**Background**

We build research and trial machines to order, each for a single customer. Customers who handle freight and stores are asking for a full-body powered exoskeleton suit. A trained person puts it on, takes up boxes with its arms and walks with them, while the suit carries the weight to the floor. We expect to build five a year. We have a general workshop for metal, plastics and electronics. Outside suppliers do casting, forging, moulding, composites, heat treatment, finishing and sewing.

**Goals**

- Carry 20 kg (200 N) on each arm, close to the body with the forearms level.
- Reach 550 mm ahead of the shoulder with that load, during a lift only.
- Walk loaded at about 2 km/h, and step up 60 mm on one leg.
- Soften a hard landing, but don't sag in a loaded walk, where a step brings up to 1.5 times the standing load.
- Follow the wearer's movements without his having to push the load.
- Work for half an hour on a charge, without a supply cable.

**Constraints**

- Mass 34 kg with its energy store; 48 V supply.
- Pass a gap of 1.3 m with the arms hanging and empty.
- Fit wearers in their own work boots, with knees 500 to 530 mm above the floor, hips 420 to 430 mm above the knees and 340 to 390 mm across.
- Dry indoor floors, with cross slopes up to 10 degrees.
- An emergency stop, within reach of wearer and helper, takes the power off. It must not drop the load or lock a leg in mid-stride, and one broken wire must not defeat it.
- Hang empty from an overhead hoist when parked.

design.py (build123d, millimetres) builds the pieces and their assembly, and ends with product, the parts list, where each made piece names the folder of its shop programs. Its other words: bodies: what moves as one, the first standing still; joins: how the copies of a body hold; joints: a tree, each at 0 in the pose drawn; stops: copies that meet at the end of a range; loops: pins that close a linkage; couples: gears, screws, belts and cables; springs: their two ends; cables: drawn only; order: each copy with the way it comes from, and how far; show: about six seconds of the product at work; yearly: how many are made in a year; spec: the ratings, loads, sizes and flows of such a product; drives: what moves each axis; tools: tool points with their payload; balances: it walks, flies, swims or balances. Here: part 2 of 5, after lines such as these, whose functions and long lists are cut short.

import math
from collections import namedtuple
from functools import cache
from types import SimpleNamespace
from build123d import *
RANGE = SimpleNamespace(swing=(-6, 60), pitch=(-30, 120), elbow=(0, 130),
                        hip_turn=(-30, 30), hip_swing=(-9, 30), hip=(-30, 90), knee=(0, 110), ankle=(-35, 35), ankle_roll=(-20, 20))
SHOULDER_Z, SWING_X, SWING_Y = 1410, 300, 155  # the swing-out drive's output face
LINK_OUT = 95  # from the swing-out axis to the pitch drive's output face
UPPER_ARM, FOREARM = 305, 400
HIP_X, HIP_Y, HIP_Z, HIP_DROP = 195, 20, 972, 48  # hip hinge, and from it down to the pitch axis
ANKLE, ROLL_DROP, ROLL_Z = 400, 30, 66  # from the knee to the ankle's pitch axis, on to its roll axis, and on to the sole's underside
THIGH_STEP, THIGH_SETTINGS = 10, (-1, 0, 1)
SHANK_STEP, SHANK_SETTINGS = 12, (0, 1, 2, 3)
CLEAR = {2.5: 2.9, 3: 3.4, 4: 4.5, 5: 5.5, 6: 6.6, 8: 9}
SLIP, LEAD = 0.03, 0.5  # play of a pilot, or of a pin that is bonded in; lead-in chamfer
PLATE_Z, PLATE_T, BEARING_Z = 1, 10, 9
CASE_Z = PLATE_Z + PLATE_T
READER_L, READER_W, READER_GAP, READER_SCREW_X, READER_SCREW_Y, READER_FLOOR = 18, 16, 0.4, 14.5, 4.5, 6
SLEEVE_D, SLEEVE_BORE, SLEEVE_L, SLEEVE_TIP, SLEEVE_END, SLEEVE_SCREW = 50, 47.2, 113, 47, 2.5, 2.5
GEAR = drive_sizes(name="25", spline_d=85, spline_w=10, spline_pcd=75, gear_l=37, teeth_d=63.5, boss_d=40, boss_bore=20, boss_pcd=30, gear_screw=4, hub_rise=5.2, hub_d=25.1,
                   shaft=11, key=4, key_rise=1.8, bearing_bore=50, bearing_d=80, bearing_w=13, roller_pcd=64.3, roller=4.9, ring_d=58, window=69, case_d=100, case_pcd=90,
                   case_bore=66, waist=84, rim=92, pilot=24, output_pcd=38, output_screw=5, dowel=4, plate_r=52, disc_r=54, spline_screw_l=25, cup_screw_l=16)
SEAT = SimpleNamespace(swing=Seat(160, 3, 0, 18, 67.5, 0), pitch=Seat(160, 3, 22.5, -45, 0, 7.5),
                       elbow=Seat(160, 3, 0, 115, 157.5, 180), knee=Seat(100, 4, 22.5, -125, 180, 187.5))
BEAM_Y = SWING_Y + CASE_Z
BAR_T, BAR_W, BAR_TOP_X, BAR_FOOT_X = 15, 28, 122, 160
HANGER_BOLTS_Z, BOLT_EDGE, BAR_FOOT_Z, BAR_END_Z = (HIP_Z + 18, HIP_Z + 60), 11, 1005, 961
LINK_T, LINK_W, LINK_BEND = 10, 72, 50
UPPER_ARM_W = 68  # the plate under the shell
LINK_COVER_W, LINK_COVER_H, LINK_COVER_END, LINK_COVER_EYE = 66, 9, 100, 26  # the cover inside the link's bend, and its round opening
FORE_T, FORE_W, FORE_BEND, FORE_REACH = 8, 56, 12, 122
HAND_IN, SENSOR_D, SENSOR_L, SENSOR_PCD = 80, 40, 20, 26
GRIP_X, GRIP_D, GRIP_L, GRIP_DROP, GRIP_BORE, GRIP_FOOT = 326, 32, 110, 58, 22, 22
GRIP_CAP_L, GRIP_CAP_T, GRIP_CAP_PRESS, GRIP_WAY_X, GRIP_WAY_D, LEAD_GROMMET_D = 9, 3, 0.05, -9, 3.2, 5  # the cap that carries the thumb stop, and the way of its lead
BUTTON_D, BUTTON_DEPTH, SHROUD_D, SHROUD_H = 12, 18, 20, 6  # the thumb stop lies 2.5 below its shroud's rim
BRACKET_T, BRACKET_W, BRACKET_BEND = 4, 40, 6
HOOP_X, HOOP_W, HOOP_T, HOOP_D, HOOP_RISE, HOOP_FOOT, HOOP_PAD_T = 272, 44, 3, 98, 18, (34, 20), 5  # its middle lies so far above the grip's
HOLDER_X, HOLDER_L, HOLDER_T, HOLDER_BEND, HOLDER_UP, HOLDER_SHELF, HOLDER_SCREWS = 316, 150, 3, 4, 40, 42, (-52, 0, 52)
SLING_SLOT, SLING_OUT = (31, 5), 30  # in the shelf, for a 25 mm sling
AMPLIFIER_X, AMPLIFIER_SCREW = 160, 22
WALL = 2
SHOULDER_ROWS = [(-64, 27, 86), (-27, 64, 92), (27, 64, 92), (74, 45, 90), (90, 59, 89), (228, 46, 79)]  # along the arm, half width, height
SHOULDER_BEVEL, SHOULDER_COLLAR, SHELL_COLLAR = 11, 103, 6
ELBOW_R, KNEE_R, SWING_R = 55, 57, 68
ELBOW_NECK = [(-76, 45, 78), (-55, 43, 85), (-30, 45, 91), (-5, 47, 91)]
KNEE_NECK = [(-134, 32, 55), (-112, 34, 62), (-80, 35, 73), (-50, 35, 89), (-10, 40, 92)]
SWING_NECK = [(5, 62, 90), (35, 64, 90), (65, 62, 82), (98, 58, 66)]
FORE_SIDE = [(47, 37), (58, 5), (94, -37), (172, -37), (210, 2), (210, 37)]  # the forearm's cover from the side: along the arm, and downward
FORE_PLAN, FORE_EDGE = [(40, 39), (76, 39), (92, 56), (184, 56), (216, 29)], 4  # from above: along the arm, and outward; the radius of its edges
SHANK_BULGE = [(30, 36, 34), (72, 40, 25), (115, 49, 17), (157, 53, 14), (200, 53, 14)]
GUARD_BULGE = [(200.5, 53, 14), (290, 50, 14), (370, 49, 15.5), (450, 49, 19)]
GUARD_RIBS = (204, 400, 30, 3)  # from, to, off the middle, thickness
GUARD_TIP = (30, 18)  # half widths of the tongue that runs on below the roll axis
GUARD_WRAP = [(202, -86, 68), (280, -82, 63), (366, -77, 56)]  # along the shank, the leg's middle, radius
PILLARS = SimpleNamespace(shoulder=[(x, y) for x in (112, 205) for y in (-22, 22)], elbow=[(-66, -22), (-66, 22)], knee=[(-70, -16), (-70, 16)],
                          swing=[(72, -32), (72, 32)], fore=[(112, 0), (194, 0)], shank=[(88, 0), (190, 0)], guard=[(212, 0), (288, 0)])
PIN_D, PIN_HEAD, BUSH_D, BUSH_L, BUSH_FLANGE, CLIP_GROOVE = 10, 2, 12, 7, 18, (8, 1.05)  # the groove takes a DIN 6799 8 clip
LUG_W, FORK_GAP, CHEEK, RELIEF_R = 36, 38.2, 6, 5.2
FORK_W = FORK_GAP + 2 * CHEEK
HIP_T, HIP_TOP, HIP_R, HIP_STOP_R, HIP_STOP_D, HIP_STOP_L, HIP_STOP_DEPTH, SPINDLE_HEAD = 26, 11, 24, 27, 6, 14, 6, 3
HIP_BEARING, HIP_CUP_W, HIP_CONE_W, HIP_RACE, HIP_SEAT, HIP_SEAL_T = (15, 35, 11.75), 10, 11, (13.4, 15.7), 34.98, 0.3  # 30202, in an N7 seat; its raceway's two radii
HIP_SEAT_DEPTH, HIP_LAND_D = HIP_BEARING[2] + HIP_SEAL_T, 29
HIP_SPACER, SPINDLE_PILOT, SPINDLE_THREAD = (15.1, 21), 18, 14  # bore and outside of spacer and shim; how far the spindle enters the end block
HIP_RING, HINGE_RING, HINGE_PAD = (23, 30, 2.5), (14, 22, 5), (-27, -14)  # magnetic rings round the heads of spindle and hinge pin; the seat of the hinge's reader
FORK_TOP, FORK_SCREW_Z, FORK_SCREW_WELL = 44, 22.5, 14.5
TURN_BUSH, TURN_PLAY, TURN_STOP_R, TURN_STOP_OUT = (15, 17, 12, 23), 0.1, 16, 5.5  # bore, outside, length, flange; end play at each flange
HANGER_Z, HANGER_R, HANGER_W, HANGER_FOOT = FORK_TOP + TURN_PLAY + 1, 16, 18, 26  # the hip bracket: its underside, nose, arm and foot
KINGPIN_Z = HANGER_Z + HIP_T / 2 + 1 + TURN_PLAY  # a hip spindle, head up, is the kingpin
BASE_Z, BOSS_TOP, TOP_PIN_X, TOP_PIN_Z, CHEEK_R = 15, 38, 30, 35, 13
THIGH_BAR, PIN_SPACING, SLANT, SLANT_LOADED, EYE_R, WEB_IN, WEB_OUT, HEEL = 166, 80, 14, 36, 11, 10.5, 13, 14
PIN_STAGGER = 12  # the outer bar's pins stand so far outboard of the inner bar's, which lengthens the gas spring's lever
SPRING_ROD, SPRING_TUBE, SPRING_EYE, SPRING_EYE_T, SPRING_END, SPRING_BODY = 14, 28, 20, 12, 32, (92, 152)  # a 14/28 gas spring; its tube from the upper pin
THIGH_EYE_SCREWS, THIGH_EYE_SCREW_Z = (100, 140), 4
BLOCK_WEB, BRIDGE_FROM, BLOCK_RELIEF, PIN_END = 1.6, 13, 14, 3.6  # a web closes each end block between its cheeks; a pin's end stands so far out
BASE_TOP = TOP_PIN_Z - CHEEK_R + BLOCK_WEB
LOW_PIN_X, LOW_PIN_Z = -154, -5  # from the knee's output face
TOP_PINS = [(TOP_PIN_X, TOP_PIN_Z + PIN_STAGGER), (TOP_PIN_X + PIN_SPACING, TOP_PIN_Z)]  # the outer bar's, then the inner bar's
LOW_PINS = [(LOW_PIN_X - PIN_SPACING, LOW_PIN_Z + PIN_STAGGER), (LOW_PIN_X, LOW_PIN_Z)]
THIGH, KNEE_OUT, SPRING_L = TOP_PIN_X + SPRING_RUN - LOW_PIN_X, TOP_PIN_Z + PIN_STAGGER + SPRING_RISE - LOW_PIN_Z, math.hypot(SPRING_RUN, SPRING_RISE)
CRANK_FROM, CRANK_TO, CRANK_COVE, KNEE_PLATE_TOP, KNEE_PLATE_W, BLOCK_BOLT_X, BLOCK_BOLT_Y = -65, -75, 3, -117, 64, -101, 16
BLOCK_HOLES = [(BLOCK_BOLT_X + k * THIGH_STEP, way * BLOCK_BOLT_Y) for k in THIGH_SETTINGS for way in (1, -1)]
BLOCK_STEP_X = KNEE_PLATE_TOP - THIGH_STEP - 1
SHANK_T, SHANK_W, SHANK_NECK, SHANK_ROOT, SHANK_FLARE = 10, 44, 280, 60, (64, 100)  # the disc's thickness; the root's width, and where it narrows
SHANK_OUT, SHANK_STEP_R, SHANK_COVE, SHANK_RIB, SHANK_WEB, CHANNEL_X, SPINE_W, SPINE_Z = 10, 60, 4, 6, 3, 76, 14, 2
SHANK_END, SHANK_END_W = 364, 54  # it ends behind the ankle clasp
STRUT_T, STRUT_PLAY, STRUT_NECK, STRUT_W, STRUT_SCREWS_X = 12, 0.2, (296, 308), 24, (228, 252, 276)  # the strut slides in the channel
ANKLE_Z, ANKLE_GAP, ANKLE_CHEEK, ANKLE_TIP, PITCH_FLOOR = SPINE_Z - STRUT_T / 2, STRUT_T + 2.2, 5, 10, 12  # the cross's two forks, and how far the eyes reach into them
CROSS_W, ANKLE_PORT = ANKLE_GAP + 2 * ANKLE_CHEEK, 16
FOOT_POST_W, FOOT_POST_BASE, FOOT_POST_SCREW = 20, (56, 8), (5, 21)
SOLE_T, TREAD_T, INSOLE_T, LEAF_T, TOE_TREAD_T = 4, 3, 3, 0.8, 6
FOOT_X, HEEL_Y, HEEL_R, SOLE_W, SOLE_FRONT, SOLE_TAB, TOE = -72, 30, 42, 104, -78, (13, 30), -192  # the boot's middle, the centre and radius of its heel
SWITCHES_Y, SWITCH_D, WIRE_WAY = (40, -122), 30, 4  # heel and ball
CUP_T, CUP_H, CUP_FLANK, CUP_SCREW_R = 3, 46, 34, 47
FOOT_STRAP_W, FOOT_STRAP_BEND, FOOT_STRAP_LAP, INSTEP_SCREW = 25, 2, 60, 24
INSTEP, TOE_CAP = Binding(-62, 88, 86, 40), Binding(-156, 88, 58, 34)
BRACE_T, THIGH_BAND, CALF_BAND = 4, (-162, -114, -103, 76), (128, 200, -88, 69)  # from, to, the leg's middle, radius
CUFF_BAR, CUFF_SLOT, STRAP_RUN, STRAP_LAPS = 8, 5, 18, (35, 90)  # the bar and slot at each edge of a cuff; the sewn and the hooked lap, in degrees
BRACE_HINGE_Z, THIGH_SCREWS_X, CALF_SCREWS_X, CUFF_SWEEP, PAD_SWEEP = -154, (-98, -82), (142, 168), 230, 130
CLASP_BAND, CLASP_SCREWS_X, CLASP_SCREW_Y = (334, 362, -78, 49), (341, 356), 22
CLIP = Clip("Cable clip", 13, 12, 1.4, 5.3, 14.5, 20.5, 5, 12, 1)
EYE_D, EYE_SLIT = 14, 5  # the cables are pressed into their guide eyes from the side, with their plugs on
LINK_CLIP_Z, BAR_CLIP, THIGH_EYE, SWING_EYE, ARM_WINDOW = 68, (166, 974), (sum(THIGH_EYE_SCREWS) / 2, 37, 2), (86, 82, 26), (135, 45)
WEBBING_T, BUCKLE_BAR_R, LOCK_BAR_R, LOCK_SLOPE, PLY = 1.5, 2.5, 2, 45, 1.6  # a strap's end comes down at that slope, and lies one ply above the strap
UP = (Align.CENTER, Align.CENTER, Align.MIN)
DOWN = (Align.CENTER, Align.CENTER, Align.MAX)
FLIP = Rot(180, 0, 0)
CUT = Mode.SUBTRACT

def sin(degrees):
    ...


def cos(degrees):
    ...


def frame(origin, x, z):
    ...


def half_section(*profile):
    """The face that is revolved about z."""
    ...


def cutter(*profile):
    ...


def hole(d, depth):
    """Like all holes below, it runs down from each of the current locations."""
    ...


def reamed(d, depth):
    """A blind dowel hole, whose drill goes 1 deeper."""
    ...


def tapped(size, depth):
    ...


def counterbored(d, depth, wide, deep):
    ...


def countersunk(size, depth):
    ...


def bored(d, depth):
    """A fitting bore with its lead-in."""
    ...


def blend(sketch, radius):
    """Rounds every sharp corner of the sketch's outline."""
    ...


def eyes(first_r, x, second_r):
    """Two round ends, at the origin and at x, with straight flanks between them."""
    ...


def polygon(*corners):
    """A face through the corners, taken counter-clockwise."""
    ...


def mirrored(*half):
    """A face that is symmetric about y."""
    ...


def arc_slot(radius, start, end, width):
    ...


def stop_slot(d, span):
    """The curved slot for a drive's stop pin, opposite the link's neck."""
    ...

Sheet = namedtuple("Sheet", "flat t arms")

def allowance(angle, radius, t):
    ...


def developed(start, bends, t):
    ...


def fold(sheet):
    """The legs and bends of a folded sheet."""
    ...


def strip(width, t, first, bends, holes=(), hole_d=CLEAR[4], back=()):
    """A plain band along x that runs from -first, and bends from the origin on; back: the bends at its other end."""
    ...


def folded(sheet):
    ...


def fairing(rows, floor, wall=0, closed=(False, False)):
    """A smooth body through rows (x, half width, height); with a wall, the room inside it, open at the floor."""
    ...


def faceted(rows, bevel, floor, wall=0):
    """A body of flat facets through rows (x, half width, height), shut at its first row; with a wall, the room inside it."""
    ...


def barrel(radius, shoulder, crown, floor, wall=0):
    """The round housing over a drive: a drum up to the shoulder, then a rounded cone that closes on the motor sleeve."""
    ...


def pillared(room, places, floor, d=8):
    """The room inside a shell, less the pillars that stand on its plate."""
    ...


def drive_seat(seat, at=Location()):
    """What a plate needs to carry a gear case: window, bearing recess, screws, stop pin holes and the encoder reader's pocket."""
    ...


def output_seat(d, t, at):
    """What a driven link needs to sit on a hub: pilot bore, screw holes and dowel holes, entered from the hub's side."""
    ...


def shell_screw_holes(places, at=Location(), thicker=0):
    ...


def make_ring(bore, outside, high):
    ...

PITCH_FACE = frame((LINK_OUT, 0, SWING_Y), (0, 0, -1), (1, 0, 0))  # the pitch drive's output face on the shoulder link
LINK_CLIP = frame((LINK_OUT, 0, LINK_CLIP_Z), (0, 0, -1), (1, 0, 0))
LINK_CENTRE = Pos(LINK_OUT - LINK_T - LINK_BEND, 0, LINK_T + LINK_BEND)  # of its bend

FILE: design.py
def inside_link(angle, beyond=0):
    """A place on the link's inner face, so far round its bend; z points away from the metal."""
    return LINK_CENTRE * Rot(0, -angle, 0) * Pos(beyond, 0, -LINK_BEND)


LINK_COVER_SCREWS = [inside_link(14), inside_link(90, 28)]


def shoulder_link_sheet():
    start, bends = LINK_OUT - LINK_BEND - LINK_T, [(90, LINK_BEND, SWING_Y - LINK_BEND - LINK_T + GEAR.disc_r)]
    far = developed(start, bends, LINK_T) - GEAR.disc_r
    with BuildSketch() as flat:
        with Locations((far, 0)):
            Circle(GEAR.disc_r)
        add(Circle(GEAR.disc_r, mode=Mode.PRIVATE) & polygon((-99, -99), (0, -99), (0, 99), (-99, 99)))
        add(polygon((0, -GEAR.disc_r), (start - 8, -LINK_W / 2), (far, -LINK_W / 2), (far, LINK_W / 2), (start - 8, LINK_W / 2), (0, GEAR.disc_r)))
        blend(flat, 12)
        add(stop_slot(GEAR, RANGE.swing), mode=CUT)
        add(Pos(far, 0) * Rot(0, 0, 180) * stop_slot(GEAR, RANGE.pitch), mode=CUT)
    return Sheet(flat.sketch, LINK_T, [(0, start, bends)])


def make_shoulder_link():
    with BuildPart() as link:
        add(fold(shoulder_link_sheet()))
        output_seat(GEAR, LINK_T, FLIP)
        output_seat(GEAR, LINK_T, PITCH_FACE)
        with Locations(LINK_CLIP):
            hole(CLIP.screw, LINK_T)
        with Locations(*LINK_COVER_SCREWS):
            hole(3, LINK_T + 1)
    return link.part


def make_link_cover():
    x, _, z = LINK_CENTRE.position
    with BuildPart() as cover:
        for wall, mode in ((0, Mode.ADD), (WALL, CUT)):
            with BuildSketch(across(LINK_COVER_W / 2 - wall)):
                for radius, kept_in in ((LINK_BEND + wall, Mode.ADD), (LINK_BEND - LINK_COVER_H + wall, CUT)):
                    with Locations((x, z + LINK_BEND)):
                        SlotCenterToCenter(2 * LINK_BEND, 2 * radius, rotation=90, mode=kept_in)
                with Locations((x + wall + 1, LINK_COVER_END - wall)):
                    Rectangle(LINK_OUT, SWING_Y, align=(Align.MIN, Align.MAX), mode=Mode.INTERSECT)
            extrude(amount=LINK_COVER_W - 2 * wall, mode=mode)
        with Locations(*LINK_COVER_SCREWS), Locations((0, 0, LINK_COVER_H + 0.5)):
            Cylinder(4, LINK_COVER_H + 1, align=DOWN)
            hole(CLEAR[3], LINK_COVER_H + 1)
        with Locations(inside_link(48)):
            Cylinder(LINK_COVER_EYE / 2, 3 * LINK_COVER_H, mode=CUT)
        add(fold(shoulder_link_sheet()), mode=CUT)
    return cover.part


def make_upper_arm_plate():
    with BuildPart() as plate:
        with BuildSketch(Plane.XY.offset(PLATE_Z)) as outline:
            with Locations((0, 0), (UPPER_ARM, 0)):
                Circle(GEAR.plate_r)
            Rectangle(UPPER_ARM, UPPER_ARM_W, align=(Align.MIN, Align.CENTER))
            blend(outline, 25)
            with Locations((92, 0), (218, 0)):  # lightening windows
                Circle(15, mode=CUT)
            with Locations((158, 0)):
                SlotOverall(70, 30, mode=CUT)
        extrude(amount=PLATE_T)
        drive_seat(SEAT.pitch)
        drive_seat(SEAT.elbow, Pos(UPPER_ARM, 0, 0))
        shell_screw_holes(PILLARS.shoulder)
        shell_screw_holes(PILLARS.elbow, Pos(UPPER_ARM, 0, 0))
    return plate.part


def forearm_outline(grow, end):
    with BuildSketch() as outline:
        Circle(GEAR.disc_r + grow)
        Rectangle(end, FORE_W + 2 * grow, align=(Align.MIN, Align.CENTER))
        fillet(outline.vertices().filter_by(lambda v: 1 < v.X < end - 1), 30 - grow)
    return outline.sketch


def forearm_sheet():
    start, bends = FOREARM - FORE_BEND - FORE_T, [(90, FORE_BEND, FORE_REACH - FORE_BEND - FORE_T)]
    with BuildSketch() as flat:
        add(forearm_outline(0, developed(start, bends, FORE_T)))
        fillet(flat.vertices().group_by(Axis.X)[-1], 5)
        add(stop_slot(GEAR, RANGE.elbow), mode=CUT)
        for x, r in ((80, 9), (AMPLIFIER_X, 14)):  # the sensor leads' ways
            with Locations((x, 0)):
                Circle(r, mode=CUT)
        with Locations((HOLDER_X, 0)), GridLocations(HOLDER_SCREWS[-1], 0, 2, 1):  # lightening windows behind the load holder
            SlotOverall(36, 24, mode=CUT)
    return Sheet(flat.sketch, FORE_T, [(0, start, bends)])


def make_forearm():
    with BuildPart() as forearm:
        add(fold(forearm_sheet()))
        output_seat(GEAR, FORE_T, FLIP)
        with Locations(FLIP):
            with Locations(*PILLARS.fore):
                hole(CLEAR[3], FORE_T)
            with Locations((AMPLIFIER_X - AMPLIFIER_SCREW, 0), (AMPLIFIER_X + AMPLIFIER_SCREW, 0)):
                hole(3, FORE_T)
            with Locations(*[(HOLDER_X + x, 0) for x in HOLDER_SCREWS]):
                hole(6, FORE_T)
        with Locations(frame((FOREARM, 0, HAND_IN), (0, 1, 0), (1, 0, 0))), PolarLocations(SENSOR_PCD / 2, 4, 45):
            countersunk(4, FORE_T)
    return forearm.part


def load_holder_sheet():
    """A carton rests on the shelf, or hangs from its slot by a sling, which keeps it plumb at any slope of the forearm."""
    outer = HOLDER_BEND + HOLDER_T
    shelf = strip(HOLDER_L, HOLDER_T, HOLDER_UP - outer, [(90, HOLDER_BEND, HOLDER_SHELF - outer)], [(outer - FORE_W / 2, y) for y in HOLDER_SCREWS], CLEAR[6])
    with BuildSketch() as flat:
        add(shelf.flat)
        blend(flat, 5)
        with Locations((allowance(90, HOLDER_BEND, HOLDER_T) + SLING_OUT - outer, 0)):
            SlotOverall(*SLING_SLOT, rotation=90, mode=CUT)
    return shelf._replace(flat=flat.sketch)


def make_load_holder():
    return folded(load_holder_sheet())


SENSOR_FACE_X = FOREARM - FORE_T - SENSOR_L
BRACKET_BEND_X = SENSOR_FACE_X - BRACKET_T - BRACKET_BEND
HOOP_SCREWS = [(-11, 0), (11, 0)]


def grip_bracket_sheet():
    return strip(BRACKET_W, BRACKET_T, BRACKET_BEND_X - HOOP_X + HOOP_W / 2, [(90, BRACKET_BEND, GRIP_DROP - BRACKET_BEND + SENSOR_D / 2)])


def make_grip_bracket():
    with BuildPart() as bracket:
        add(fold(grip_bracket_sheet()))
        with Locations((0, 0, BRACKET_T)):
            with Locations((GRIP_X - BRACKET_BEND_X, 0)):
                hole(CLEAR[8], BRACKET_T)
                with Locations((GRIP_WAY_X, 0)):
                    hole(LEAD_GROMMET_D, BRACKET_T)
            with Locations((HOOP_X - BRACKET_BEND_X, 0)), Locations(*HOOP_SCREWS):
                hole(CLEAR[3], BRACKET_T)
        with Locations(frame((BRACKET_BEND, 0, BRACKET_T + GRIP_DROP), (0, 1, 0), (-1, 0, 0))), PolarLocations(SENSOR_PCD / 2, 4, 45):
            hole(CLEAR[4], BRACKET_T)
    return bracket.part


def make_hoop():
    """A closed band round the wrist, on a foot that stands on the grip's bracket."""
    middle, (length, width) = GRIP_DROP + HOOP_RISE, HOOP_FOOT
    with BuildPart() as hoop:
        with Locations((0, 0, middle)):
            Cylinder(HOOP_D / 2, HOOP_W, rotation=(0, 90, 0))
        fillet(hoop.edges().filter_by(GeomType.CIRCLE), 2)
        with BuildSketch():
            RectangleRounded(length, width, 6)
        extrude(amount=middle)
        with Locations((0, 0, middle)):
            Cylinder(HOOP_D / 2 - HOOP_T, HOOP_W, rotation=(0, 90, 0), mode=CUT)
        screw_pilots(HOOP_SCREWS, 0)
    return hoop.part


def wrist_pad_sheet():
    return strip(HOOP_W - 4, HOOP_PAD_T, 2, [(350, HOOP_D / 2 - HOOP_T - HOOP_PAD_T, 2)])


def make_wrist_pad():
    return folded(wrist_pad_sheet())


def grip_profile():
    core = GRIP_D / 2 - 3
    return [(0, 0), (GRIP_D / 2, 0, LEAD), (GRIP_D / 2, 4, LEAD), (core, 4), (core, GRIP_L, 1), (GRIP_BORE / 2, GRIP_L), (GRIP_BORE / 2, GRIP_FOOT), (0, GRIP_FOOT)]


def make_grip():
    with BuildPart() as grip:
        revolve(half_section(*grip_profile()), Axis.Z)
        with Locations((0, 0, GRIP_FOOT)):
            hole(8, GRIP_FOOT)
            with Locations((GRIP_WAY_X, 0)):
                hole(GRIP_WAY_D, GRIP_FOOT)
    return grip.part


def grip_cap_profile():
    """Drawn from the grip's end."""
    bore, mouth, rim, opening = (GRIP_D - 6 - GRIP_CAP_PRESS) / 2, GRIP_CAP_T - GRIP_CAP_L, GRIP_CAP_T + SHROUD_H, BUTTON_D / 2 + 0.1
    return [(bore, mouth, LEAD), (GRIP_D / 2, mouth, LEAD), (GRIP_D / 2, rim, 2), (SHROUD_D / 2, rim, 1), (SHROUD_D / 2, GRIP_CAP_T), (opening, GRIP_CAP_T), (opening, 0), (bore, 0)]


def make_grip_cap():
    with BuildPart() as cap:
        revolve(half_section(*grip_cap_profile()), Axis.Z)
    return cap.part


def make_push_button():
    """A 12 mm panel button with its collar on z = 0; the lead covers its solder lugs."""
    r = BUTTON_D / 2
    with BuildPart() as button:
        revolve(half_section((0, -BUTTON_DEPTH), (r - 1, -BUTTON_DEPTH), (r - 1, -12), (r, -12), (r, 0), (7, 0), (7, 1.5, 0.8), (4.5, 1.5), (4.5, 3.5, 0.3), (0, 3.5)), Axis.Z)
    return button.part


def make_grip_rubber():
    return make_ring(GRIP_D - 6, GRIP_D, GRIP_L + GRIP_CAP_T - GRIP_CAP_L - 4)


def make_force_sensor():
    r = SENSOR_D / 2
    with BuildPart() as sensor:
        revolve(half_section((0, 0), (r, 0, LEAD), (r, 13), (r - 3, 13), (r - 3, 14), (r - 1, 14), (r - 1, SENSOR_L, LEAD), (0, SENSOR_L)), Axis.Z)
        with Locations(FLIP, Pos(0, 0, SENSOR_L)), PolarLocations(SENSOR_PCD / 2, 4, 45):
            hole(4, 7.5)
    return sensor.part


def make_amplifier():
    with BuildPart() as amplifier:
        Box(2 * AMPLIFIER_SCREW + 10, 34, 2, align=UP)
        Box(2 * AMPLIFIER_SCREW - 9, 34, 16, align=UP)
        with Locations((-AMPLIFIER_SCREW, 0, 2), (AMPLIFIER_SCREW, 0, 2)):
            hole(CLEAR[3], 2)
    return amplifier.part


# ---------------------------------------------------------------- shells

def screw_pilots(places, z):
    with Locations(Pos(0, 0, z) * FLIP), Locations(*places):
        hole(2.3, 13)


def sleeve_opening():
    with Locations((0, 0, 130)):
        hole(SLEEVE_D + 0.8, 70)


def make_upper_arm_shell():
    with BuildPart() as shell:
        add(faceted(SHOULDER_ROWS, SHOULDER_BEVEL, PLATE_Z + 1))
        revolve(half_section((0, 88), (36, 88), (29, SHOULDER_COLLAR, 1), (0, SHOULDER_COLLAR)), Axis.Z)
        add(pillared(faceted(SHOULDER_ROWS, SHOULDER_BEVEL, PLATE_Z + 1, WALL), PILLARS.shoulder, CASE_Z), mode=CUT)
        revolve(half_section((0, 87), (34, 87), (27.5, SHOULDER_COLLAR - WALL), (0, SHOULDER_COLLAR - WALL)), Axis.Z, mode=CUT)
        sleeve_opening()
        screw_pilots(PILLARS.shoulder, CASE_Z)
        with BuildSketch(Plane.XZ):  # the cables' window faces rearward
            with Locations(ARM_WINDOW):
                SlotOverall(40, 20)
        extrude(amount=-80, mode=CUT)
    return shell.part


def beak(reach, low, high, blunt, wall=0):
    """The pointed lobe on the far side of an elbow or knee housing."""
    middle, sections = (low + high) / 2, []
    for x, half, depth in ((20, 36, (high - low) / 2 + 4), (reach - 16, 22, (high - low) / 2), (reach - wall, blunt, blunt + 1)):
        sections.append(Wire([Edge.make_ellipse(half - 1.2 * wall, depth - 1.2 * wall, Plane((x, 0, middle), x_dir=(0, 1, 0), z_dir=(1, 0, 0)))]))
    return Solid.make_loft(sections)


def make_joint_shell(radius, shoulder, crown, neck, pillars, tip=None, eye=None):
    with BuildPart() as shell:
        add(barrel(radius, shoulder, crown, PLATE_Z + 1))
        add(fairing(neck, PLATE_Z + 1))
        if eye:  # it guides the arm's cables
            with BuildSketch(Plane(eye)):
                with Locations((8, 0)):
                    SlotCenterToCenter(16, EYE_D + 5)
                Circle(EYE_D / 2, mode=CUT)
                Rectangle(EYE_D, EYE_SLIT, align=(Align.MAX, Align.CENTER), mode=CUT)
            extrude(amount=4, both=True)
        if tip:
            add(beak(*tip))
            with BuildSketch(Plane.XZ) as collar:  # it blends the housing into the motor sleeve
                add(polygon((0, crown), (SLEEVE_D / 2 + 7, crown), (SLEEVE_D / 2 + 3, crown + 2.5), (SLEEVE_D / 2 + 2.5, crown + SHELL_COLLAR), (0, crown + SHELL_COLLAR)))
                fillet(collar.vertices().sort_by(Axis.X)[-2], 4)
            revolve(axis=Axis.Z)
        with BuildPart(mode=Mode.PRIVATE) as room:
            add(barrel(radius, shoulder, crown, PLATE_Z + 1, WALL))
            add(fairing(neck, PLATE_Z + 1, WALL))
            if tip:
                add(beak(*tip, WALL))
        add(pillared(room.part, pillars, CASE_Z), mode=CUT)
        sleeve_opening()
        screw_pilots(pillars, CASE_Z)
    return shell.part


def make_swing_shell():
    x, z, slope = SWING_EYE
    return make_joint_shell(SWING_R, 72, 97, SWING_NECK, PILLARS.swing, eye=Pos(x, 0, z) * Rot(0, 90 + slope, 0))


def make_elbow_shell():
    return make_joint_shell(ELBOW_R, 68, 88, ELBOW_NECK, PILLARS.elbow, (82, 42, 70, 7))


def make_knee_shell():
    return make_joint_shell(KNEE_R, 72, 100, KNEE_NECK, PILLARS.knee, (78, 34, 72, 13))


def forearm_box(floor, wall=0):
    """A box with a slanted nose, cut back where the elbow's lobe and the upper arm pass; with a wall, the room inside it, open at the floor."""
    low = floor - 2 * wall
    with BuildPart() as box:
        for plane, outline, mode in ((Plane.XY, FORE_SIDE, Mode.ADD), (Plane.XZ, [(FORE_PLAN[0][0], low), *FORE_PLAN, (FORE_PLAN[-1][0], low)], Mode.INTERSECT)):
            with BuildSketch(plane):
                add(polygon(*outline))
                if wall:
                    offset(amount=-wall, kind=Kind.INTERSECTION)
            extrude(amount=80, both=True, mode=mode)
        fillet(box.edges().filter_by(lambda edge: edge.center().Z > floor + 1), FORE_EDGE - wall)
    return box.part


def make_forearm_shell():
    floor = -FORE_T - 2
    with BuildPart() as shell:
        add(forearm_box(floor))
        with BuildSketch(Plane.XY.offset(floor)):  # the rim round the elbow
            add(forearm_outline(3, 112))
        extrude(amount=-floor)
        add(pillared(forearm_box(floor, WALL), PILLARS.fore, 0), mode=CUT)
        with BuildSketch(Plane.XY.offset(floor)):
            add(forearm_outline(0.5, FOREARM))
        extrude(amount=-floor, mode=CUT)
        screw_pilots(PILLARS.fore, 0)
    return shell.part


def shank_screw_holes(places):
    with Locations((0, 0, 40)), Locations(*places):
        counterbored(CLEAR[4], 40, 8.5, 40 - SHANK_OUT - WALL)

def make_shank_shell():
    floor = -38
    with BuildPart() as shell:
        add(fairing(SHANK_BULGE, floor))
        with Locations((0, 0, -24)):
            Cylinder(KNEE_R + 0.5, 24, align=UP)
        add(pillared(fairing(SHANK_BULGE, floor, WALL), PILLARS.shank, SHANK_OUT, 12), mode=CUT)
        Cylinder(GEAR.disc_r + 1, 60, align=DOWN, mode=CUT)
        Cylinder(KNEE_R + 6, 60, align=UP, mode=CUT)
        shank_screw_holes(PILLARS.shank)
    return shell.part


def calf(wall):
    return Solid.make_loft([Wire.make_circle(r - wall, Plane((x + bool(wall) * way, 0, z), x_dir=(0, 1, 0), z_dir=(1, 0, 0))) for (x, z, r), way in zip(GUARD_WRAP, (-1, 0, 1))])


def make_shin_guard():
    floor, (start, end, off, rib) = -46, GUARD_RIBS
    with BuildPart() as room:
        add(pillared(fairing(GUARD_BULGE, floor, WALL), PILLARS.guard, SHANK_OUT, 12))
        with Locations(*[((start + end) / 2, way * off, 0) for way in (1, -1)]):
            Box(end - start, rib, 20, align=UP, mode=CUT)
    with BuildPart() as guard:
        add(calf(0))
        with Locations((300, 8, -80)):  # open behind the calf
            Box(300, 200, 200, align=(Align.CENTER, Align.MIN, Align.CENTER), mode=CUT)
        add(fairing(GUARD_BULGE, floor))
        add(room.part, mode=CUT)
        add(calf(WALL + 0.5), mode=CUT)
        with BuildSketch(Plane.XZ):  # the flanks fall back beside the boot, and the end is rounded
            add(polygon((GUARD_WRAP[-1][0] + 0.5, -60), (GUARD_WRAP[-1][0] + 0.5, -44), (385, -30), (428, -22), (438, -10), (450.5, 20), (470, 20), (470, -60)))
        extrude(amount=70, both=True, mode=CUT)
        with BuildSketch():  # its corners clear the foot post at full pitch and roll
            root, tip = ANKLE + ROLL_DROP, GUARD_BULGE[-1][0] + 0.5
            add(polygon((root, 60), (root, GUARD_TIP[0]), (tip, GUARD_TIP[1]), (tip, 60)))
            mirror(about=Plane.XZ)
        extrude(amount=-floor, both=True, mode=CUT)
        with Locations(frame((ANKLE + ROLL_DROP, 70, ANKLE_Z), (1, 0, 0), (0, 1, 0))):  # the ankle's roll pin goes in from behind
            hole(ANKLE_PORT, 70)
        shank_screw_holes(PILLARS.guard)
    return guard.part


# ---------------------------------------------------------------- hip and thigh

def across(y):
    """A sketch plane at y, with x along x and y along z; it is extruded toward -y."""
    return Plane.XZ.offset(-y)


def pin_bores(places, d, width):
    for way in (1, -1):
        with Locations(*[frame((x, way * width / 2, z), (1, 0, 0), (0, way, 0)) for x, z in places]):
            bored(d, width / 2)


HANGER_BACK = BEAM_Y - BAR_T - HIP_Y


def hip_bracket_outline():
    with BuildSketch(Plane.XY.offset(HANGER_Z + HIP_T)) as outline:
        Circle(HANGER_R)
        add(mirrored((HANGER_R, 0), (HANGER_R, 20), (HANGER_W / 2, 40), (HANGER_W / 2, HANGER_BACK)))
        fillet(outline.vertices().filter_by(lambda v: 1 < v.Y < HANGER_BACK - 1), 20)
    return outline.sketch


def turn_stop_slot():
    half = RANGE.hip_turn[1] - math.degrees(0.25 / TURN_STOP_R)
    with BuildSketch(Plane.XY.offset(HANGER_Z)) as slot:
        add(arc_slot(TURN_STOP_R, 90 - half, 90 + half, HIP_STOP_D + 0.5))
    return slot.sketch


def make_hip_bracket():
    """It reaches forward from the side bar, and carries the upright kingpin on which the whole leg turns. Origin on the swing hinge, y rearward."""
    with BuildPart() as bracket:
        extrude(hip_bracket_outline(), amount=HANGER_BOLTS_Z[0] - BOLT_EDGE - HIP_Z - HANGER_Z - HIP_T)
        with Locations((0, HANGER_BACK - HANGER_FOOT, HANGER_Z)):
            Box(100, 200, 100, align=(Align.CENTER, Align.MAX, Align.MAX), mode=CUT)
        with Locations(Pos(0, 0, HANGER_Z + HIP_T), Pos(0, 0, HANGER_Z) * FLIP):
            bored(TURN_BUSH[1], HIP_T / 2)
        extrude(turn_stop_slot(), amount=HIP_STOP_DEPTH, mode=CUT)
        with Locations(*[frame((0, HANGER_BACK, z - HIP_Z), (1, 0, 0), (0, 1, 0)) for z in HANGER_BOLTS_Z]):
            tapped(8, 17)
    return bracket.part


def hip_fork_outline():
    with BuildSketch(Plane.YZ.offset(-HIP_T / 2)) as outline:
        add(mirrored((FORK_W / 2, -HIP_TOP), (FORK_W / 2, FORK_SCREW_Z), (TURN_STOP_R + 6, FORK_TOP)))
    return outline.sketch


SWING_STOPS = {end: Rot(0, -end, 0) * Pos(0, 0, HIP_TOP) for end in RANGE.hip_swing}  # where the hip block's top lies at each end of the swing


def make_hip_fork():
    """Origin on the swing hinge, x outward. Its roof is a ridge, and at either end of the swing the hip block's top lies flat on one of its slopes."""
    with BuildPart() as fork:
        extrude(hip_fork_outline(), amount=HIP_T)
        with Locations(*SWING_STOPS.values()):
            Box(2 * HIP_T, FORK_GAP, 40, align=DOWN, mode=CUT)
        with Locations(frame((0, -FORK_W / 2, 0), (1, 0, 0), (0, -1, 0))):
            bored(PIN_D, FORK_W)
        with Locations((0, 0, FORK_TOP)):
            bored(HIP_BEARING[0], FORK_TOP - KINGPIN_Z + BASE_Z + SPINDLE_PILOT)
            with PolarLocations(TURN_STOP_R, 2, 90):  # the stop pin takes the one that lies rearward
                reamed(HIP_STOP_D + SLIP, HIP_STOP_L - TURN_STOP_OUT)
        with Locations(FLIP):
            counterbored(CLEAR[8], FORK_TOP, FORK_SCREW_WELL, FORK_SCREW_Z)
    return fork.part


HINGE_READER = frame((HINGE_RING[1] / 2 + READER_GAP - HIP_DROP, FORK_W / 2 + 0.5, 0), (1, 0, 0), (0, -1, 0))  # on the hip block's rear flank
HIP_READER = frame((-HIP_RING[1] / 2 - READER_GAP, 0, -HIP_T / 2), (-1, 0, 0), (0, 0, 1))  # on its inner face
READER_SCREWS = [Pos(READER_SCREW_X, way * READER_SCREW_Y, 0) * FLIP for way in (1, -1)]


def make_hip_block():
    """Origin on the pitch axis, x down, flexion toward -y. Turned over, it serves the other side."""
    low, high = RANGE.hip
    with BuildPart() as block:
        with BuildSketch() as outline:
            top, rim, (pad_start, pad_end), pad = -HIP_DROP - HIP_TOP, HIP_STOP_R + 6, HINGE_PAD, HINGE_READER.position.Y
            ends = [(rim * cos(a), rim * sin(a)) for a in (-high - 18, -(low + high) / 2, -low + 18)]
            with BuildLine():
                Polyline(ends[2], (-2, HIP_R + 1), (pad_end, pad), (pad_start, pad), (pad_start, LUG_W / 2), (top, LUG_W / 2), (top, -LUG_W / 2), (-29, -LUG_W / 2), ends[0])
                ThreePointArc(*ends)
            make_face()
            fillet(outline.vertices().filter_by(lambda v: v.X > top + 1 and abs(v.X - pad_start) > 0.1), 8)
            fillet(outline.vertices().sort_by_distance((pad_start, LUG_W / 2))[0], 6.5)
        extrude(amount=HIP_T / 2, both=True)
        Cylinder(HIP_LAND_D / 2, HIP_T, mode=CUT)
        play = math.degrees(0.25 / HIP_STOP_R)
        for way in (1, -1):
            with Locations(frame((0, 0, way * HIP_T / 2), (1, 0, 0), (0, 0, way))):
                bored(HIP_SEAT, HIP_SEAT_DEPTH)
            with BuildSketch(Plane.XY.offset(way * HIP_T / 2)):
                add(arc_slot(HIP_STOP_R, play - high, -low - play, HIP_STOP_D + 0.5))
            extrude(amount=-way * HIP_STOP_DEPTH, mode=CUT)
        pin_bores([(-HIP_DROP, 0)], BUSH_D, LUG_W)
        with Locations(HINGE_READER, HIP_READER, FLIP * HIP_READER), Locations(*READER_SCREWS):
            tapped(2.5, 5.5)
    return block.part


def hip_spindle_profile():
    """On the pitch axis its screw clamps both cones, spacer and shim against the end block, and its end stays 0.5 off the floor of its bore.
    As the kingpin it is drawn down onto the floor of its bore, and leaves the bushes their end play."""
    head, end, r = -HIP_T / 2, BASE_Z + SPINDLE_PILOT, HIP_BEARING[0] / 2
    return [(0, head - SPINDLE_HEAD), (HIP_RING[0] / 2, head - SPINDLE_HEAD, LEAD), (HIP_RING[0] / 2, head), (r, head), (r, end, LEAD), (0, end)]


def make_hip_spindle():
    with BuildPart() as spindle:
        revolve(half_section(*hip_spindle_profile()), Axis.Z)
        with Locations((0, 0, BASE_Z + SPINDLE_PILOT)):
            tapped(8, SPINDLE_THREAD)
    return spindle.part


def hip_spacer_profile():
    """Faced to the measured gap between the two cones, which gives them a light preload."""
    (bore, outside), half = HIP_SPACER, HIP_T / 2 - HIP_SEAL_T - HIP_CONE_W
    return [(bore / 2, -half, 0.3), (outside / 2, -half, 0.2), (outside / 2, half, 0.2), (bore / 2, half, 0.3)]


def make_hip_spacer():
    with BuildPart() as spacer:
        revolve(half_section(*hip_spacer_profile()), Axis.Z)
    return spacer.part


def cheek(pins):
    """An end block's outline round its two pins."""
    return Pos(pins[0]) * Rot(0, 0, -math.degrees(math.atan2(PIN_STAGGER, PIN_SPACING))) * eyes(CHEEK_R, math.dist(*pins), CHEEK_R)


def upper_block_slot():
    with BuildSketch(Plane.XY.offset(BASE_TOP)) as slot:
        with Locations((TOP_PIN_X - EYE_R - 6, 0)):
            RectangleRounded(PIN_SPACING + 50, FORK_GAP, 6.5, align=(Align.MIN, Align.CENTER))
    return slot.sketch


def make_upper_end_block():
    """A boss on the hip's spindle, and below it the cheeks for the two upper pins."""
    with BuildPart() as block:
        with BuildSketch(across(FORK_W / 2)) as outline:
            add(cheek(TOP_PINS))
            neck, waist = (TOP_PIN_X - CHEEK_R, BOSS_TOP), (TOP_PIN_X + 24, TOP_PIN_Z - CHEEK_R)
            web = [(TOP_PIN_X + PIN_SPACING, TOP_PIN_Z - CHEEK_R), TOP_PINS[1], (TOP_PIN_X - CHEEK_R, TOP_PIN_Z + PIN_STAGGER)]
            add(polygon((-15, BASE_Z), (TOP_PIN_X + 4, BASE_Z), waist, *web, neck, (-11, BOSS_TOP), (-15, BOSS_TOP - 4)))
            fillet([outline.vertices().sort_by_distance(corner)[0] for corner in (neck, waist)], 8.5)
        extrude(amount=FORK_W)
        extrude(upper_block_slot(), amount=40, mode=CUT)
        pin_bores(TOP_PINS, PIN_D, FORK_W)
        with Locations(Pos(0, 0, BASE_Z) * FLIP):
            bored(HIP_BEARING[0], SPINDLE_PILOT + 0.5)
            hole(CLEAR[8], BOSS_TOP - BASE_Z)
            with Locations((HIP_STOP_R, 0)):
                hole(HIP_STOP_D + SLIP, BASE_TOP - BASE_Z)
    return block.part


def thigh_channel():
    with BuildSketch(Plane.XY.offset(WEB_IN)) as channel:
        with Locations((THIGH_BAR / 2, 0)):
            RectangleRounded(THIGH_BAR - 26, SPRING_TUBE + 1, 6)
            Rectangle(THIGH_BAR / 2 + 27, SPRING_EYE_T + 0.6, align=(Align.MAX, Align.CENTER))
            Rectangle(THIGH_BAR / 2 + 27, SPRING_ROD + 1.5, align=(Align.MIN, Align.CENTER))
    return channel.sketch


def thigh_eye_screws(y):
    return [frame((x, y, THIGH_EYE_SCREW_Z), (1, 0, 0), (0, y, 0)) for x in THIGH_EYE_SCREWS]


def make_thigh_bar():
    """A channel from the spring's pin along x, its web toward +z. Extended, the two bars' flanges rest on each other; overloaded, the heel rests on the lower block."""
    edge, lap = (PIN_SPACING * sin(SLANT) + PIN_STAGGER * cos(SLANT)) / 2, PIN_SPACING * cos(SLANT) - PIN_STAGGER * sin(SLANT)
    flange = [(0, -EYE_R), (lap, -edge), (THIGH_BAR + EYE_R, -edge), (THIGH_BAR + EYE_R, 0)]
    heel = [(-HEEL * cos(SLANT_LOADED) + off * sin(SLANT_LOADED), HEEL * sin(SLANT_LOADED) + off * cos(SLANT_LOADED)) for off in (2, (WEB_OUT - HEEL * sin(SLANT_LOADED)) / cos(SLANT_LOADED))]
    with BuildPart() as bar:
        with BuildSketch(across(LUG_W / 2)) as outline:
            with Locations((0, 0), (THIGH_BAR, 0)):
                Circle(EYE_R)
            add(polygon(*flange, (THIGH_BAR + EYE_R * sin(20), EYE_R * cos(20)), (THIGH_BAR - 12, WEB_OUT), heel[1], heel[0], (-EYE_R, 0)))
            fillet(outline.vertices().filter_by(lambda v: abs(v.Y + edge) < 0.01), 14)
        extrude(amount=LUG_W)
        extrude(thigh_channel(), amount=-30, mode=CUT)
        pin_bores([(0, 0), (THIGH_BAR, 0)], BUSH_D, LUG_W)
        with Locations(*thigh_eye_screws(LUG_W / 2)):
            hole(3, LUG_W)
    return bar.part


def make_thigh_eye():
    """It guides the leg's cables behind the outer bar. Turned end for end, it serves the other side."""
    x, y, z = THIGH_EYE
    with BuildPart() as eye:
        with BuildSketch(across(LUG_W / 2 + WALL)) as foot:
            reach = x - THIGH_EYE_SCREWS[0] + 5
            add(Pos(x, 0) * mirrored((reach, THIGH_EYE_SCREW_Z + 8), (reach, THIGH_EYE_SCREW_Z - 5), (7, z - EYE_D / 2 - 3)))
            fillet(foot.vertices(), 3)
        extrude(amount=WALL)
        with BuildSketch(Plane.YZ.offset(x)), Locations((y, z)):
            Circle((EYE_D + 5) / 2)
            Rectangle(y - LUG_W / 2, EYE_D + 5, align=(Align.MAX, Align.CENTER))
            Circle(EYE_D / 2, mode=CUT)
            Rectangle(EYE_D, EYE_SLIT, align=(Align.MIN, Align.CENTER), mode=CUT)
        extrude(amount=5, both=True)
        with Locations(*thigh_eye_screws(LUG_W / 2 + WALL)):
            hole(CLEAR[3], WALL)
    return eye.part


def lower_block_slot():
    with BuildSketch(Plane.XY.offset(LOW_PIN_Z - CHEEK_R)) as slot:
        with Locations((LOW_PIN_X + HEEL, 0)):
            Rectangle(PIN_SPACING + 40, FORK_GAP, align=(Align.MAX, Align.CENTER))
            with Locations(*[(0, way * (FORK_GAP / 2 - RELIEF_R)) for way in (1, -1)]):
                Circle(RELIEF_R)
    return slot.sketch


def lower_block_window():
    """Above the web the slot goes right through, for the outer bar."""
    with BuildSketch(Plane.XY.offset(LOW_PIN_Z + PIN_STAGGER)) as window:
        with Locations((LOW_PIN_X - PIN_SPACING + BRIDGE_FROM, 0)):
            RectangleRounded(45, FORK_GAP, RELIEF_R, align=(Align.MAX, Align.CENTER))
    return window.sketch


def lower_block_outline():
    foot, end, back = 17, CRANK_TO - THIGH_STEP, LOW_PIN_Z + PIN_STAGGER + CHEEK_R
    waist, web = (BLOCK_STEP_X + 8, foot), [(BLOCK_STEP_X - 2, back), (LOW_PIN_X - PIN_SPACING, back), LOW_PINS[0]]
    with BuildSketch(across(FORK_W / 2)) as outline:
        add(cheek(LOW_PINS))
        add(polygon((LOW_PIN_X, LOW_PIN_Z - CHEEK_R), (end - CRANK_COVE - 2, PLATE_Z - 2), (end, PLATE_Z + CRANK_COVE), (end, foot), waist, *web))  # its toe is bevelled for the knee plate's cove
        fillet(outline.vertices().sort_by_distance(waist)[0], 20)
    return outline.sketch


def make_lower_end_block():
    """Its foot lies on the outside of the upper knee plate, and its cheeks are cranked in toward the wearer's thigh."""
    with BuildPart() as block:
        extrude(lower_block_outline(), amount=FORK_W)
        with Locations((BLOCK_STEP_X, 0, PLATE_Z)):
            Box(100, 100, 40, align=(Align.MIN, Align.CENTER, Align.MAX), mode=CUT)
        extrude(lower_block_slot(), amount=2 * CHEEK_R + PIN_STAGGER - BLOCK_WEB, mode=CUT)
        extrude(lower_block_window(), amount=CHEEK_R, mode=CUT)
        pin_bores(LOW_PINS, PIN_D, FORK_W)
        with Locations(Pos(0, 0, PLATE_Z) * FLIP):
            with Locations(*BLOCK_HOLES):
                tapped(5, 11)
            with Locations((BLOCK_BOLT_X, 0)):
                hole(BLOCK_RELIEF, 20)
    return block.part


def pivot_pin_profile(width):
    """For a fork of that width."""
    r, core, groove = (PIN_D - SLIP) / 2, CLIP_GROOVE[0] / 2, -width - 0.1
    beyond = groove - CLIP_GROOVE[1]
    return [(0, -width - PIN_END), (r, -width - PIN_END, 0.8), (r, beyond), (core, beyond), (core, groove), (r, groove), (r, 0), (HINGE_RING[0] / 2, 0), (HINGE_RING[0] / 2, PIN_HEAD, LEAD), (0, PIN_HEAD)]


def make_pivot_pin(width):
    with BuildPart() as pin:
        revolve(half_section(*pivot_pin_profile(width)), Axis.Z)
    return pin.part


def spring_eye(x, way):
    with BuildSketch(across(SPRING_EYE_T / 2)) as eye:
        with Locations((x, 0)):
            Circle(SPRING_EYE / 2)
            Rectangle(SPRING_END, 0.8 * SPRING_EYE, align=(Align.MIN if way > 0 else Align.MAX, Align.CENTER))
            Circle(PIN_D / 2 + 0.05, mode=CUT)
    extrude(eye.sketch, amount=SPRING_EYE_T)


def make_spring_tube():
    """The gas spring-damper along x, on an extension that passes the second pin."""
    (start, end), rod = SPRING_BODY, SPRING_ROD / 2
    with BuildPart() as tube:
        spring_eye(0, 1)
        add(Rot(0, 90, 0) * cutter((0, SPRING_END), (rod, SPRING_END), (rod, start), (SPRING_TUBE / 2, start, 4), (SPRING_TUBE / 2, end, 2), (rod + 0.05, end), (rod + 0.05, start + 6), (0, start + 6)))
    return tube.part


def make_spring_rod():
    tip = sum(SPRING_BODY) / 2
    with BuildPart() as rod:
        spring_eye(SPRING_L, -1)
        add(Rot(0, 90, 0) * cutter((0, tip), (SPRING_ROD / 2, tip), (SPRING_ROD / 2, SPRING_L - SPRING_END), (0, SPRING_L - SPRING_END)))
    return rod.part


# ---------------------------------------------------------------- knee, shank and foot

def upper_knee_outline():
    with BuildSketch(Plane.XY.offset(PLATE_Z - PLATE_T)) as outline:
        Circle(GEAR.plate_r)
        Rectangle(-KNEE_PLATE_TOP, KNEE_PLATE_W, align=(Align.MAX, Align.CENTER))
        fillet(outline.vertices().group_by(Axis.X)[0], 6)
        fillet(outline.vertices().filter_by(lambda v: -60 < v.X < 0), 15)
    return outline.sketch


def make_upper_knee_plate():
    """Cranked inward, so that its top lies in the plane of the lower plate. The crank's corners are coved, and the shell's screws pass through its full thickness"""
    with BuildPart() as plate:
        extrude(upper_knee_outline(), amount=2 * PLATE_T)
        with BuildSketch(Plane.XZ):
            with Locations((CRANK_FROM, PLATE_Z)):
                RectangleRounded(200, 2 * PLATE_T, CRANK_COVE, align=(Align.MIN, Align.MAX))
            with Locations((CRANK_TO, PLATE_Z)):
                RectangleRounded(200, 2 * PLATE_T, CRANK_COVE, align=(Align.MAX, Align.MIN))
        extrude(amount=2 * GEAR.plate_r, both=True, mode=CUT)
        drive_seat(SEAT.knee)
        shell_screw_holes(PILLARS.knee, thicker=PLATE_T)
        with Locations((0, 0, PLATE_Z)):
            with Locations(*BLOCK_HOLES):
                hole(CLEAR[5], PLATE_T)
            with Locations(*[(x, 0) for x in THIGH_SCREWS_X]):
                hole(5, PLATE_T)
    return plate.part


def shank_channel():
    with BuildSketch(Plane.XY.offset(SPINE_Z)) as channel:
        with Locations((CHANNEL_X, 0)):
            RectangleRounded(SHANK_NECK + 12 - CHANNEL_X, SHANK_W - 2 * SHANK_RIB, 12, align=(Align.MIN, Align.CENTER))
    return channel.sketch


def shank_grooves():
    start, end, width = CHANNEL_X + 12, SHANK_END + 8, (SHANK_W - SPINE_W) / 2 - SHANK_RIB
    with BuildSketch(Plane.XY.offset(SPINE_Z)) as grooves:
        with Locations(*[((start + end) / 2, way * (SPINE_W + width) / 2) for way in (1, -1)]):
            SlotOverall(end - start, width)
    return grooves.sketch


def lower_knee_outline():
    flank = [(0, SHANK_ROOT / 2), (SHANK_FLARE[0], SHANK_ROOT / 2), (SHANK_FLARE[1], SHANK_W / 2), (SHANK_NECK + 5, SHANK_W / 2), (SHANK_NECK + 18, SHANK_END_W / 2), (SHANK_END, SHANK_END_W / 2)]
    with BuildSketch(Plane.XY.offset(-SHANK_T)) as outline:
        Circle(GEAR.disc_r)
        add(polygon(*flank, *[(x, -y) for x, y in flank[::-1]]))
        fillet(outline.vertices().group_by(Axis.X)[-1], 2)
        fillet(outline.vertices().filter_by(lambda v: 0 < v.X < SHANK_END - 10), 20)
    return outline.sketch


def make_lower_knee_plate():
    with BuildPart() as plate:
        extrude(lower_knee_outline(), amount=SHANK_T + SHANK_OUT)
        with BuildSketch(Plane.XZ) as recess:  # for the upper knee plate and its shell
            Rectangle(SHANK_STEP_R, SHANK_OUT, align=(Align.MIN, Align.MIN))
            fillet(recess.vertices().group_by(Axis.X)[-1].sort_by(Axis.Y)[0], SHANK_COVE)
        revolve(axis=Axis.Z, mode=CUT)
        with Locations((SHANK_NECK, 0, SPINE_Z)):
            Box(200, 200, 20, align=(Align.MIN, Align.CENTER, Align.MAX), mode=CUT)
        extrude(stop_slot(GEAR, RANGE.knee), amount=SHANK_T, dir=(0, 0, -1), mode=CUT)
        extrude(shank_channel(), amount=-SHANK_T - SPINE_Z, mode=CUT)
        extrude(shank_grooves(), amount=SHANK_OUT - SHANK_WEB - SPINE_Z, mode=CUT)
        output_seat(GEAR, SHANK_T, Location())
        with Locations((0, 0, SHANK_OUT)):
            spine = SHANK_OUT - SPINE_Z
            with Locations(*PILLARS.shank, *PILLARS.guard):
                hole(4, spine)
            with Locations(*[(x, 0) for x in CALF_SCREWS_X]):
                hole(5, spine)
            with Locations(*[(x, 0) for x in STRUT_SCREWS_X]):
                counterbored(CLEAR[5], spine, 10, 3)
            with Locations(*[(x, way * CLASP_SCREW_Y) for x in CLASP_SCREWS_X for way in (1, -1)]):
                counterbored(CLEAR[3], spine, 6.5, 3)
    return plate.part


STRUT_HOLES_X = sorted({x - k * SHANK_STEP for x in STRUT_SCREWS_X for k in SHANK_SETTINGS})


def make_ankle_strut():
    """Its row of threads sets the shank's length, and its eye lies at the height of the wearer's ankle.
    At either end of the ankle's range one slope of its tip lies flat on the floor of the cross's fork"""
    half, tilt = SHANK_W / 2 - SHANK_RIB - STRUT_PLAY / 2, RANGE.ankle[1]
    slope = [(ANKLE + (PITCH_FLOOR - STRUT_W / 2 * sin(tilt)) / cos(tilt), STRUT_W / 2), (ANKLE + PITCH_FLOOR * cos(tilt + 2), PITCH_FLOOR * (1 - cos(tilt + 2) * cos(tilt)) / sin(tilt))]
    flank = [(STRUT_HOLES_X[0] - 8, half), (STRUT_NECK[0], half), (STRUT_NECK[1], STRUT_W / 2), *slope]
    with BuildPart() as strut:
        with BuildSketch() as outline:
            add(polygon(*flank, *[(x, -y) for x, y in flank[::-1]]))
            fillet(outline.vertices().filter_by(lambda v: v.X < ANKLE), 8)
        extrude(amount=STRUT_T / 2, both=True)
        with Locations((ANKLE, 0)), Locations(Pos(0, 0, STRUT_T / 2), FLIP * Pos(0, 0, STRUT_T / 2)):
            bored(BUSH_D, STRUT_T / 2)
        with Locations(*[(x, 0, STRUT_T / 2) for x in STRUT_HOLES_X]):
            hole(5, STRUT_T)
    return strut.part


def ankle_cross_outline():
    with BuildSketch() as outline:
        Circle(CROSS_W / 2)
        Rectangle(ROLL_DROP + ANKLE_TIP, CROSS_W, align=(Align.MIN, Align.CENTER))
    return outline.sketch


ROLL_STOPS = {end: Pos(ROLL_DROP, 0) * Rot(0, -end, 0) * Pos(-ANKLE_TIP, 0) for end in RANGE.ankle_roll}  # where the post's top lies at each end of the roll


def make_ankle_cross():
    """Two forks at right angles: the upper pitches on the strut, and the foot rolls in the lower. Origin on the pitch axis, x down"""
    with BuildPart() as cross:
        extrude(ankle_cross_outline(), amount=CROSS_W / 2, both=True)
        with Locations((PITCH_FLOOR, 0)):
            Box(40, 40, ANKLE_GAP, align=(Align.MAX, Align.CENTER, Align.CENTER), mode=CUT)
        with Locations(*ROLL_STOPS.values()):
            Box(40, ANKLE_GAP, 40, align=(Align.MIN, Align.CENTER, Align.CENTER), mode=CUT)
        with Locations(Pos(0, 0, CROSS_W / 2), frame((ROLL_DROP, CROSS_W / 2, 0), (1, 0, 0), (0, 1, 0))):
            bored(PIN_D, CROSS_W)
    return cross.part


CUP_SCREWS_AT = [(CUP_SCREW_R * cos(angle), CUP_SCREW_R * sin(angle)) for angle in (10, 90, 170)]  # from the heel's centre
INSTEP_SCREWS = [(FOOT_X + way * INSTEP_SCREW, INSTEP.y) for way in (1, -1)]


def make_foot_post():
    """It stands on the sole beside the boot, so that the suit's load goes straight down into the floor. Drawn from the sole's underside"""
    (length, high), top = FOOT_POST_BASE, ROLL_Z + ANKLE_TIP
    with BuildPart() as post:
        with BuildSketch(Plane.YZ) as outline:
            add(mirrored((length / 2, SOLE_T), (length / 2, SOLE_T + high), (STRUT_T / 2, SOLE_T + high), (STRUT_T / 2, top)))
            fillet(outline.vertices().filter_by(lambda v: abs(v.X) < STRUT_T and v.Y < ROLL_Z), 10)
        extrude(amount=FOOT_POST_W / 2, both=True)
        pin_bores([(0, ROLL_Z)], BUSH_D, STRUT_T)
        with Locations((0, 0, SOLE_T + high)), Locations(*grid((0, 0), FOOT_POST_SCREW)):
            hole(4, high)
    return post.part


def heel_outline(radius, front):
    with BuildSketch() as outline:
        Circle(radius)
        Rectangle(2 * radius, HEEL_Y - front, align=(Align.CENTER, Align.MAX))
    return outline.sketch


def sole_outline():
    """Under the left boot from heel to arch, with a tab for the post."""
    (out, half), edge = SOLE_TAB, FOOT_X + SOLE_W / 2
    with BuildSketch() as outline:
        add(Pos(FOOT_X, HEEL_Y) * heel_outline(SOLE_W / 2, SOLE_FRONT))
        add(polygon((out, -half), (out, half), (edge - 20, half + 30), (edge - 20, -half - 30)))
        blend(outline, 10)
    return outline.sketch


def make_sole():
    with BuildPart() as sole:
        with BuildSketch():
            add(sole_outline())
            with Locations((FOOT_X, -14)), GridLocations(40, 0, 2, 1):  # lightening windows
                RectangleRounded(24, 54, 10, mode=CUT)
        extrude(amount=SOLE_T)
        with Locations(*[Pos(x, y) * FLIP for x, y in grid((0, 0), FOOT_POST_SCREW)]):
            countersunk(4, SOLE_T)
        with Locations(*[Pos(FOOT_X + x, HEEL_Y + y) * FLIP for x, y in CUP_SCREWS_AT]):
            counterbored(CLEAR[3], SOLE_T, 6.5, 2.5)
        with Locations((0, 0, SOLE_T)), Locations(*INSTEP_SCREWS):
            hole(4, SOLE_T)
    return sole.part


def tread_sheet():
    with BuildSketch() as flat:
        add(sole_outline())
        with Locations(*INSTEP_SCREWS):
            Circle(3, mode=CUT)
    return Sheet(flat.sketch, TREAD_T, [])


def make_tread():
    return folded(tread_sheet())


def insole_sheet():
    """It carries the heel. The heel switch lies flush in it, and the wires leave forward in its channel. Drawn from the heel's centre."""
    with BuildSketch() as flat:
        add(heel_outline(HEEL_R - 0.5, INSTEP.y + 24))
        with Locations((0, SWITCHES_Y[0] - HEEL_Y)):
            Circle(SWITCH_D / 2 + 0.5, mode=CUT)
            Rectangle(WIRE_WAY + 2, 100, align=(Align.CENTER, Align.MAX), mode=CUT)
    return Sheet(flat.sketch, INSOLE_T, [])


def make_insole():
    return folded(insole_sheet())

def make_heel_cup():
    """The instep strap draws the boot back into it. Drawn from the heel's centre."""
    with BuildPart() as cup:
        extrude(heel_outline(HEEL_R + CUP_T, HEEL_Y - CUP_FLANK), amount=CUP_H)
        with Locations(*CUP_SCREWS_AT):
            Cylinder(4, 19, align=UP)
        extrude(heel_outline(HEEL_R, SOLE_FRONT), amount=CUP_H, mode=CUT)
        with BuildSketch(Plane.YZ):  # the flanks fall away below the ankle bones
            add(polygon((-CUP_FLANK, 12), (HEEL_R / 2, CUP_H), (-CUP_FLANK, CUP_H)))
        extrude(amount=SOLE_W, both=True, mode=CUT)
        with Locations(*[Pos(x, y) * FLIP for x, y in CUP_SCREWS_AT]):
            hole(2.3, 16)
    return cup.part


def toe_outline(rear):
    """Like all pieces of the forefoot, it is drawn about the boot's middle."""
    with BuildSketch() as outline:
        add(mirrored((SOLE_W / 2 - 8, rear), (SOLE_W / 2, SWITCHES_Y[1] + 10), (SOLE_W / 2, TOE + 16), (SOLE_W / 4, TOE)))
        fillet(outline.vertices().filter_by(lambda v: v.Y < rear - 1), 20)
        fillet(outline.vertices().group_by(Axis.Y)[-1], 4)
    return outline.sketch


def toe_leaf_sheet():
    """It bends with the boot as the heel lifts, to 550 MPa at 30 degrees. The toe strap passes under it through two slots."""
    with BuildSketch() as flat:
        add(toe_outline(INSTEP.y + 14))
        with Locations((0, INSTEP.y)), GridLocations(2 * INSTEP_SCREW, 0, 2, 1):
            Circle(CLEAR[4] / 2, mode=CUT)
        with Locations((0, TOE_CAP.y)), GridLocations(TOE_CAP.wide, 0, 2, 1):
            RectangleRounded(2 * FOOT_STRAP_BEND + 0.5, FOOT_STRAP_W + 2, 1, mode=CUT)
    return Sheet(flat.sketch, LEAF_T, [])


def make_toe_leaf():
    return folded(toe_leaf_sheet())


def toe_tread_sheet():
    """Its window keeps the toe strap off the floor."""
    with BuildSketch() as flat:
        add(toe_outline(SOLE_FRONT - 6))
        with Locations((0, TOE_CAP.y)):
            RectangleRounded(TOE_CAP.wide + 4, FOOT_STRAP_W + 2, 1, mode=CUT)
    return Sheet(flat.sketch, TOE_TREAD_T, [])


def make_toe_tread():
    return folded(toe_tread_sheet())


def toe_insole_sheet():
    with BuildSketch() as flat:
        with Locations((0, SOLE_FRONT - 6)):
            RectangleRounded(TOE_CAP.wide - 6, SOLE_FRONT - TOE - 10, 16, align=(Align.CENTER, Align.MAX))
        with Locations((0, SWITCHES_Y[1])):
            Circle(SWITCH_D / 2 + 0.5, mode=CUT)
            Rectangle(WIRE_WAY, 100, align=(Align.CENTER, Align.MIN), mode=CUT)
    return Sheet(flat.sketch, INSOLE_T, [])


def make_toe_insole():
    return folded(toe_insole_sheet())


def foot_strap_sheet(b):
    """Hook-and-loop webbing: both ends come up round the boot, and the inner one is pulled over the outer and pressed down on it."""
    upright, top = b.high - FOOT_STRAP_BEND - b.radius, (90, b.radius, b.wide - 2 * b.radius)
    return strip(FOOT_STRAP_W, WEBBING_T, b.wide - 2 * FOOT_STRAP_BEND, [(90, FOOT_STRAP_BEND, upright), top],
                 back=[(90, FOOT_STRAP_BEND, upright + PLY), top, (FOOT_STRAP_LAP, b.radius + PLY, 4)],
                 holes=[(FOOT_STRAP_BEND - b.wide / 2 + way * INSTEP_SCREW, 0) for way in (1, -1) if b is INSTEP])


def make_foot_strap(binding):
    return folded(foot_strap_sheet(binding))


def half_band(band, facing, t=BRACE_T, sweep=CUFF_SWEEP):
    """A cuff round the leg, on the side of y that facing gives."""
    start, end, z, r = band
    section = Face(Wire.make_polygon([(start, facing * (r - t), z), (end, facing * (r - t), z), (end, facing * r, z), (start, facing * r, z)]))
    leg = Axis((0, 0, z), (1, 0, 0))
    return Solid.revolve(section.rotate(leg, -sweep / 2), sweep, leg)


def cuff(band, facing, strap_w):
    """A cuff with a slot for the strap behind each edge; the bar that is left has a round side for the strap to turn on."""
    start, end, z, r = band
    with BuildPart(mode=Mode.PRIVATE) as slotted:
        add(half_band(band, facing))
        for way in (1, -1):
            with Locations(Pos((start + end) / 2, 0, z) * Rot(facing * (90 + way * cuff_bar_angle(band)), 0, 0) * Pos(0, -facing * way * CUFF_BAR / 2, r - BRACE_T / 2)):
                with Locations((0, -facing * way * CUFF_SLOT / 2, 0)):
                    Box(strap_w + 1, CUFF_SLOT, 2 * BRACE_T, mode=CUT)
                Cylinder(BRACE_T / 2 - 0.2, strap_w + 2, rotation=(0, 90, 0))
    return slotted.part
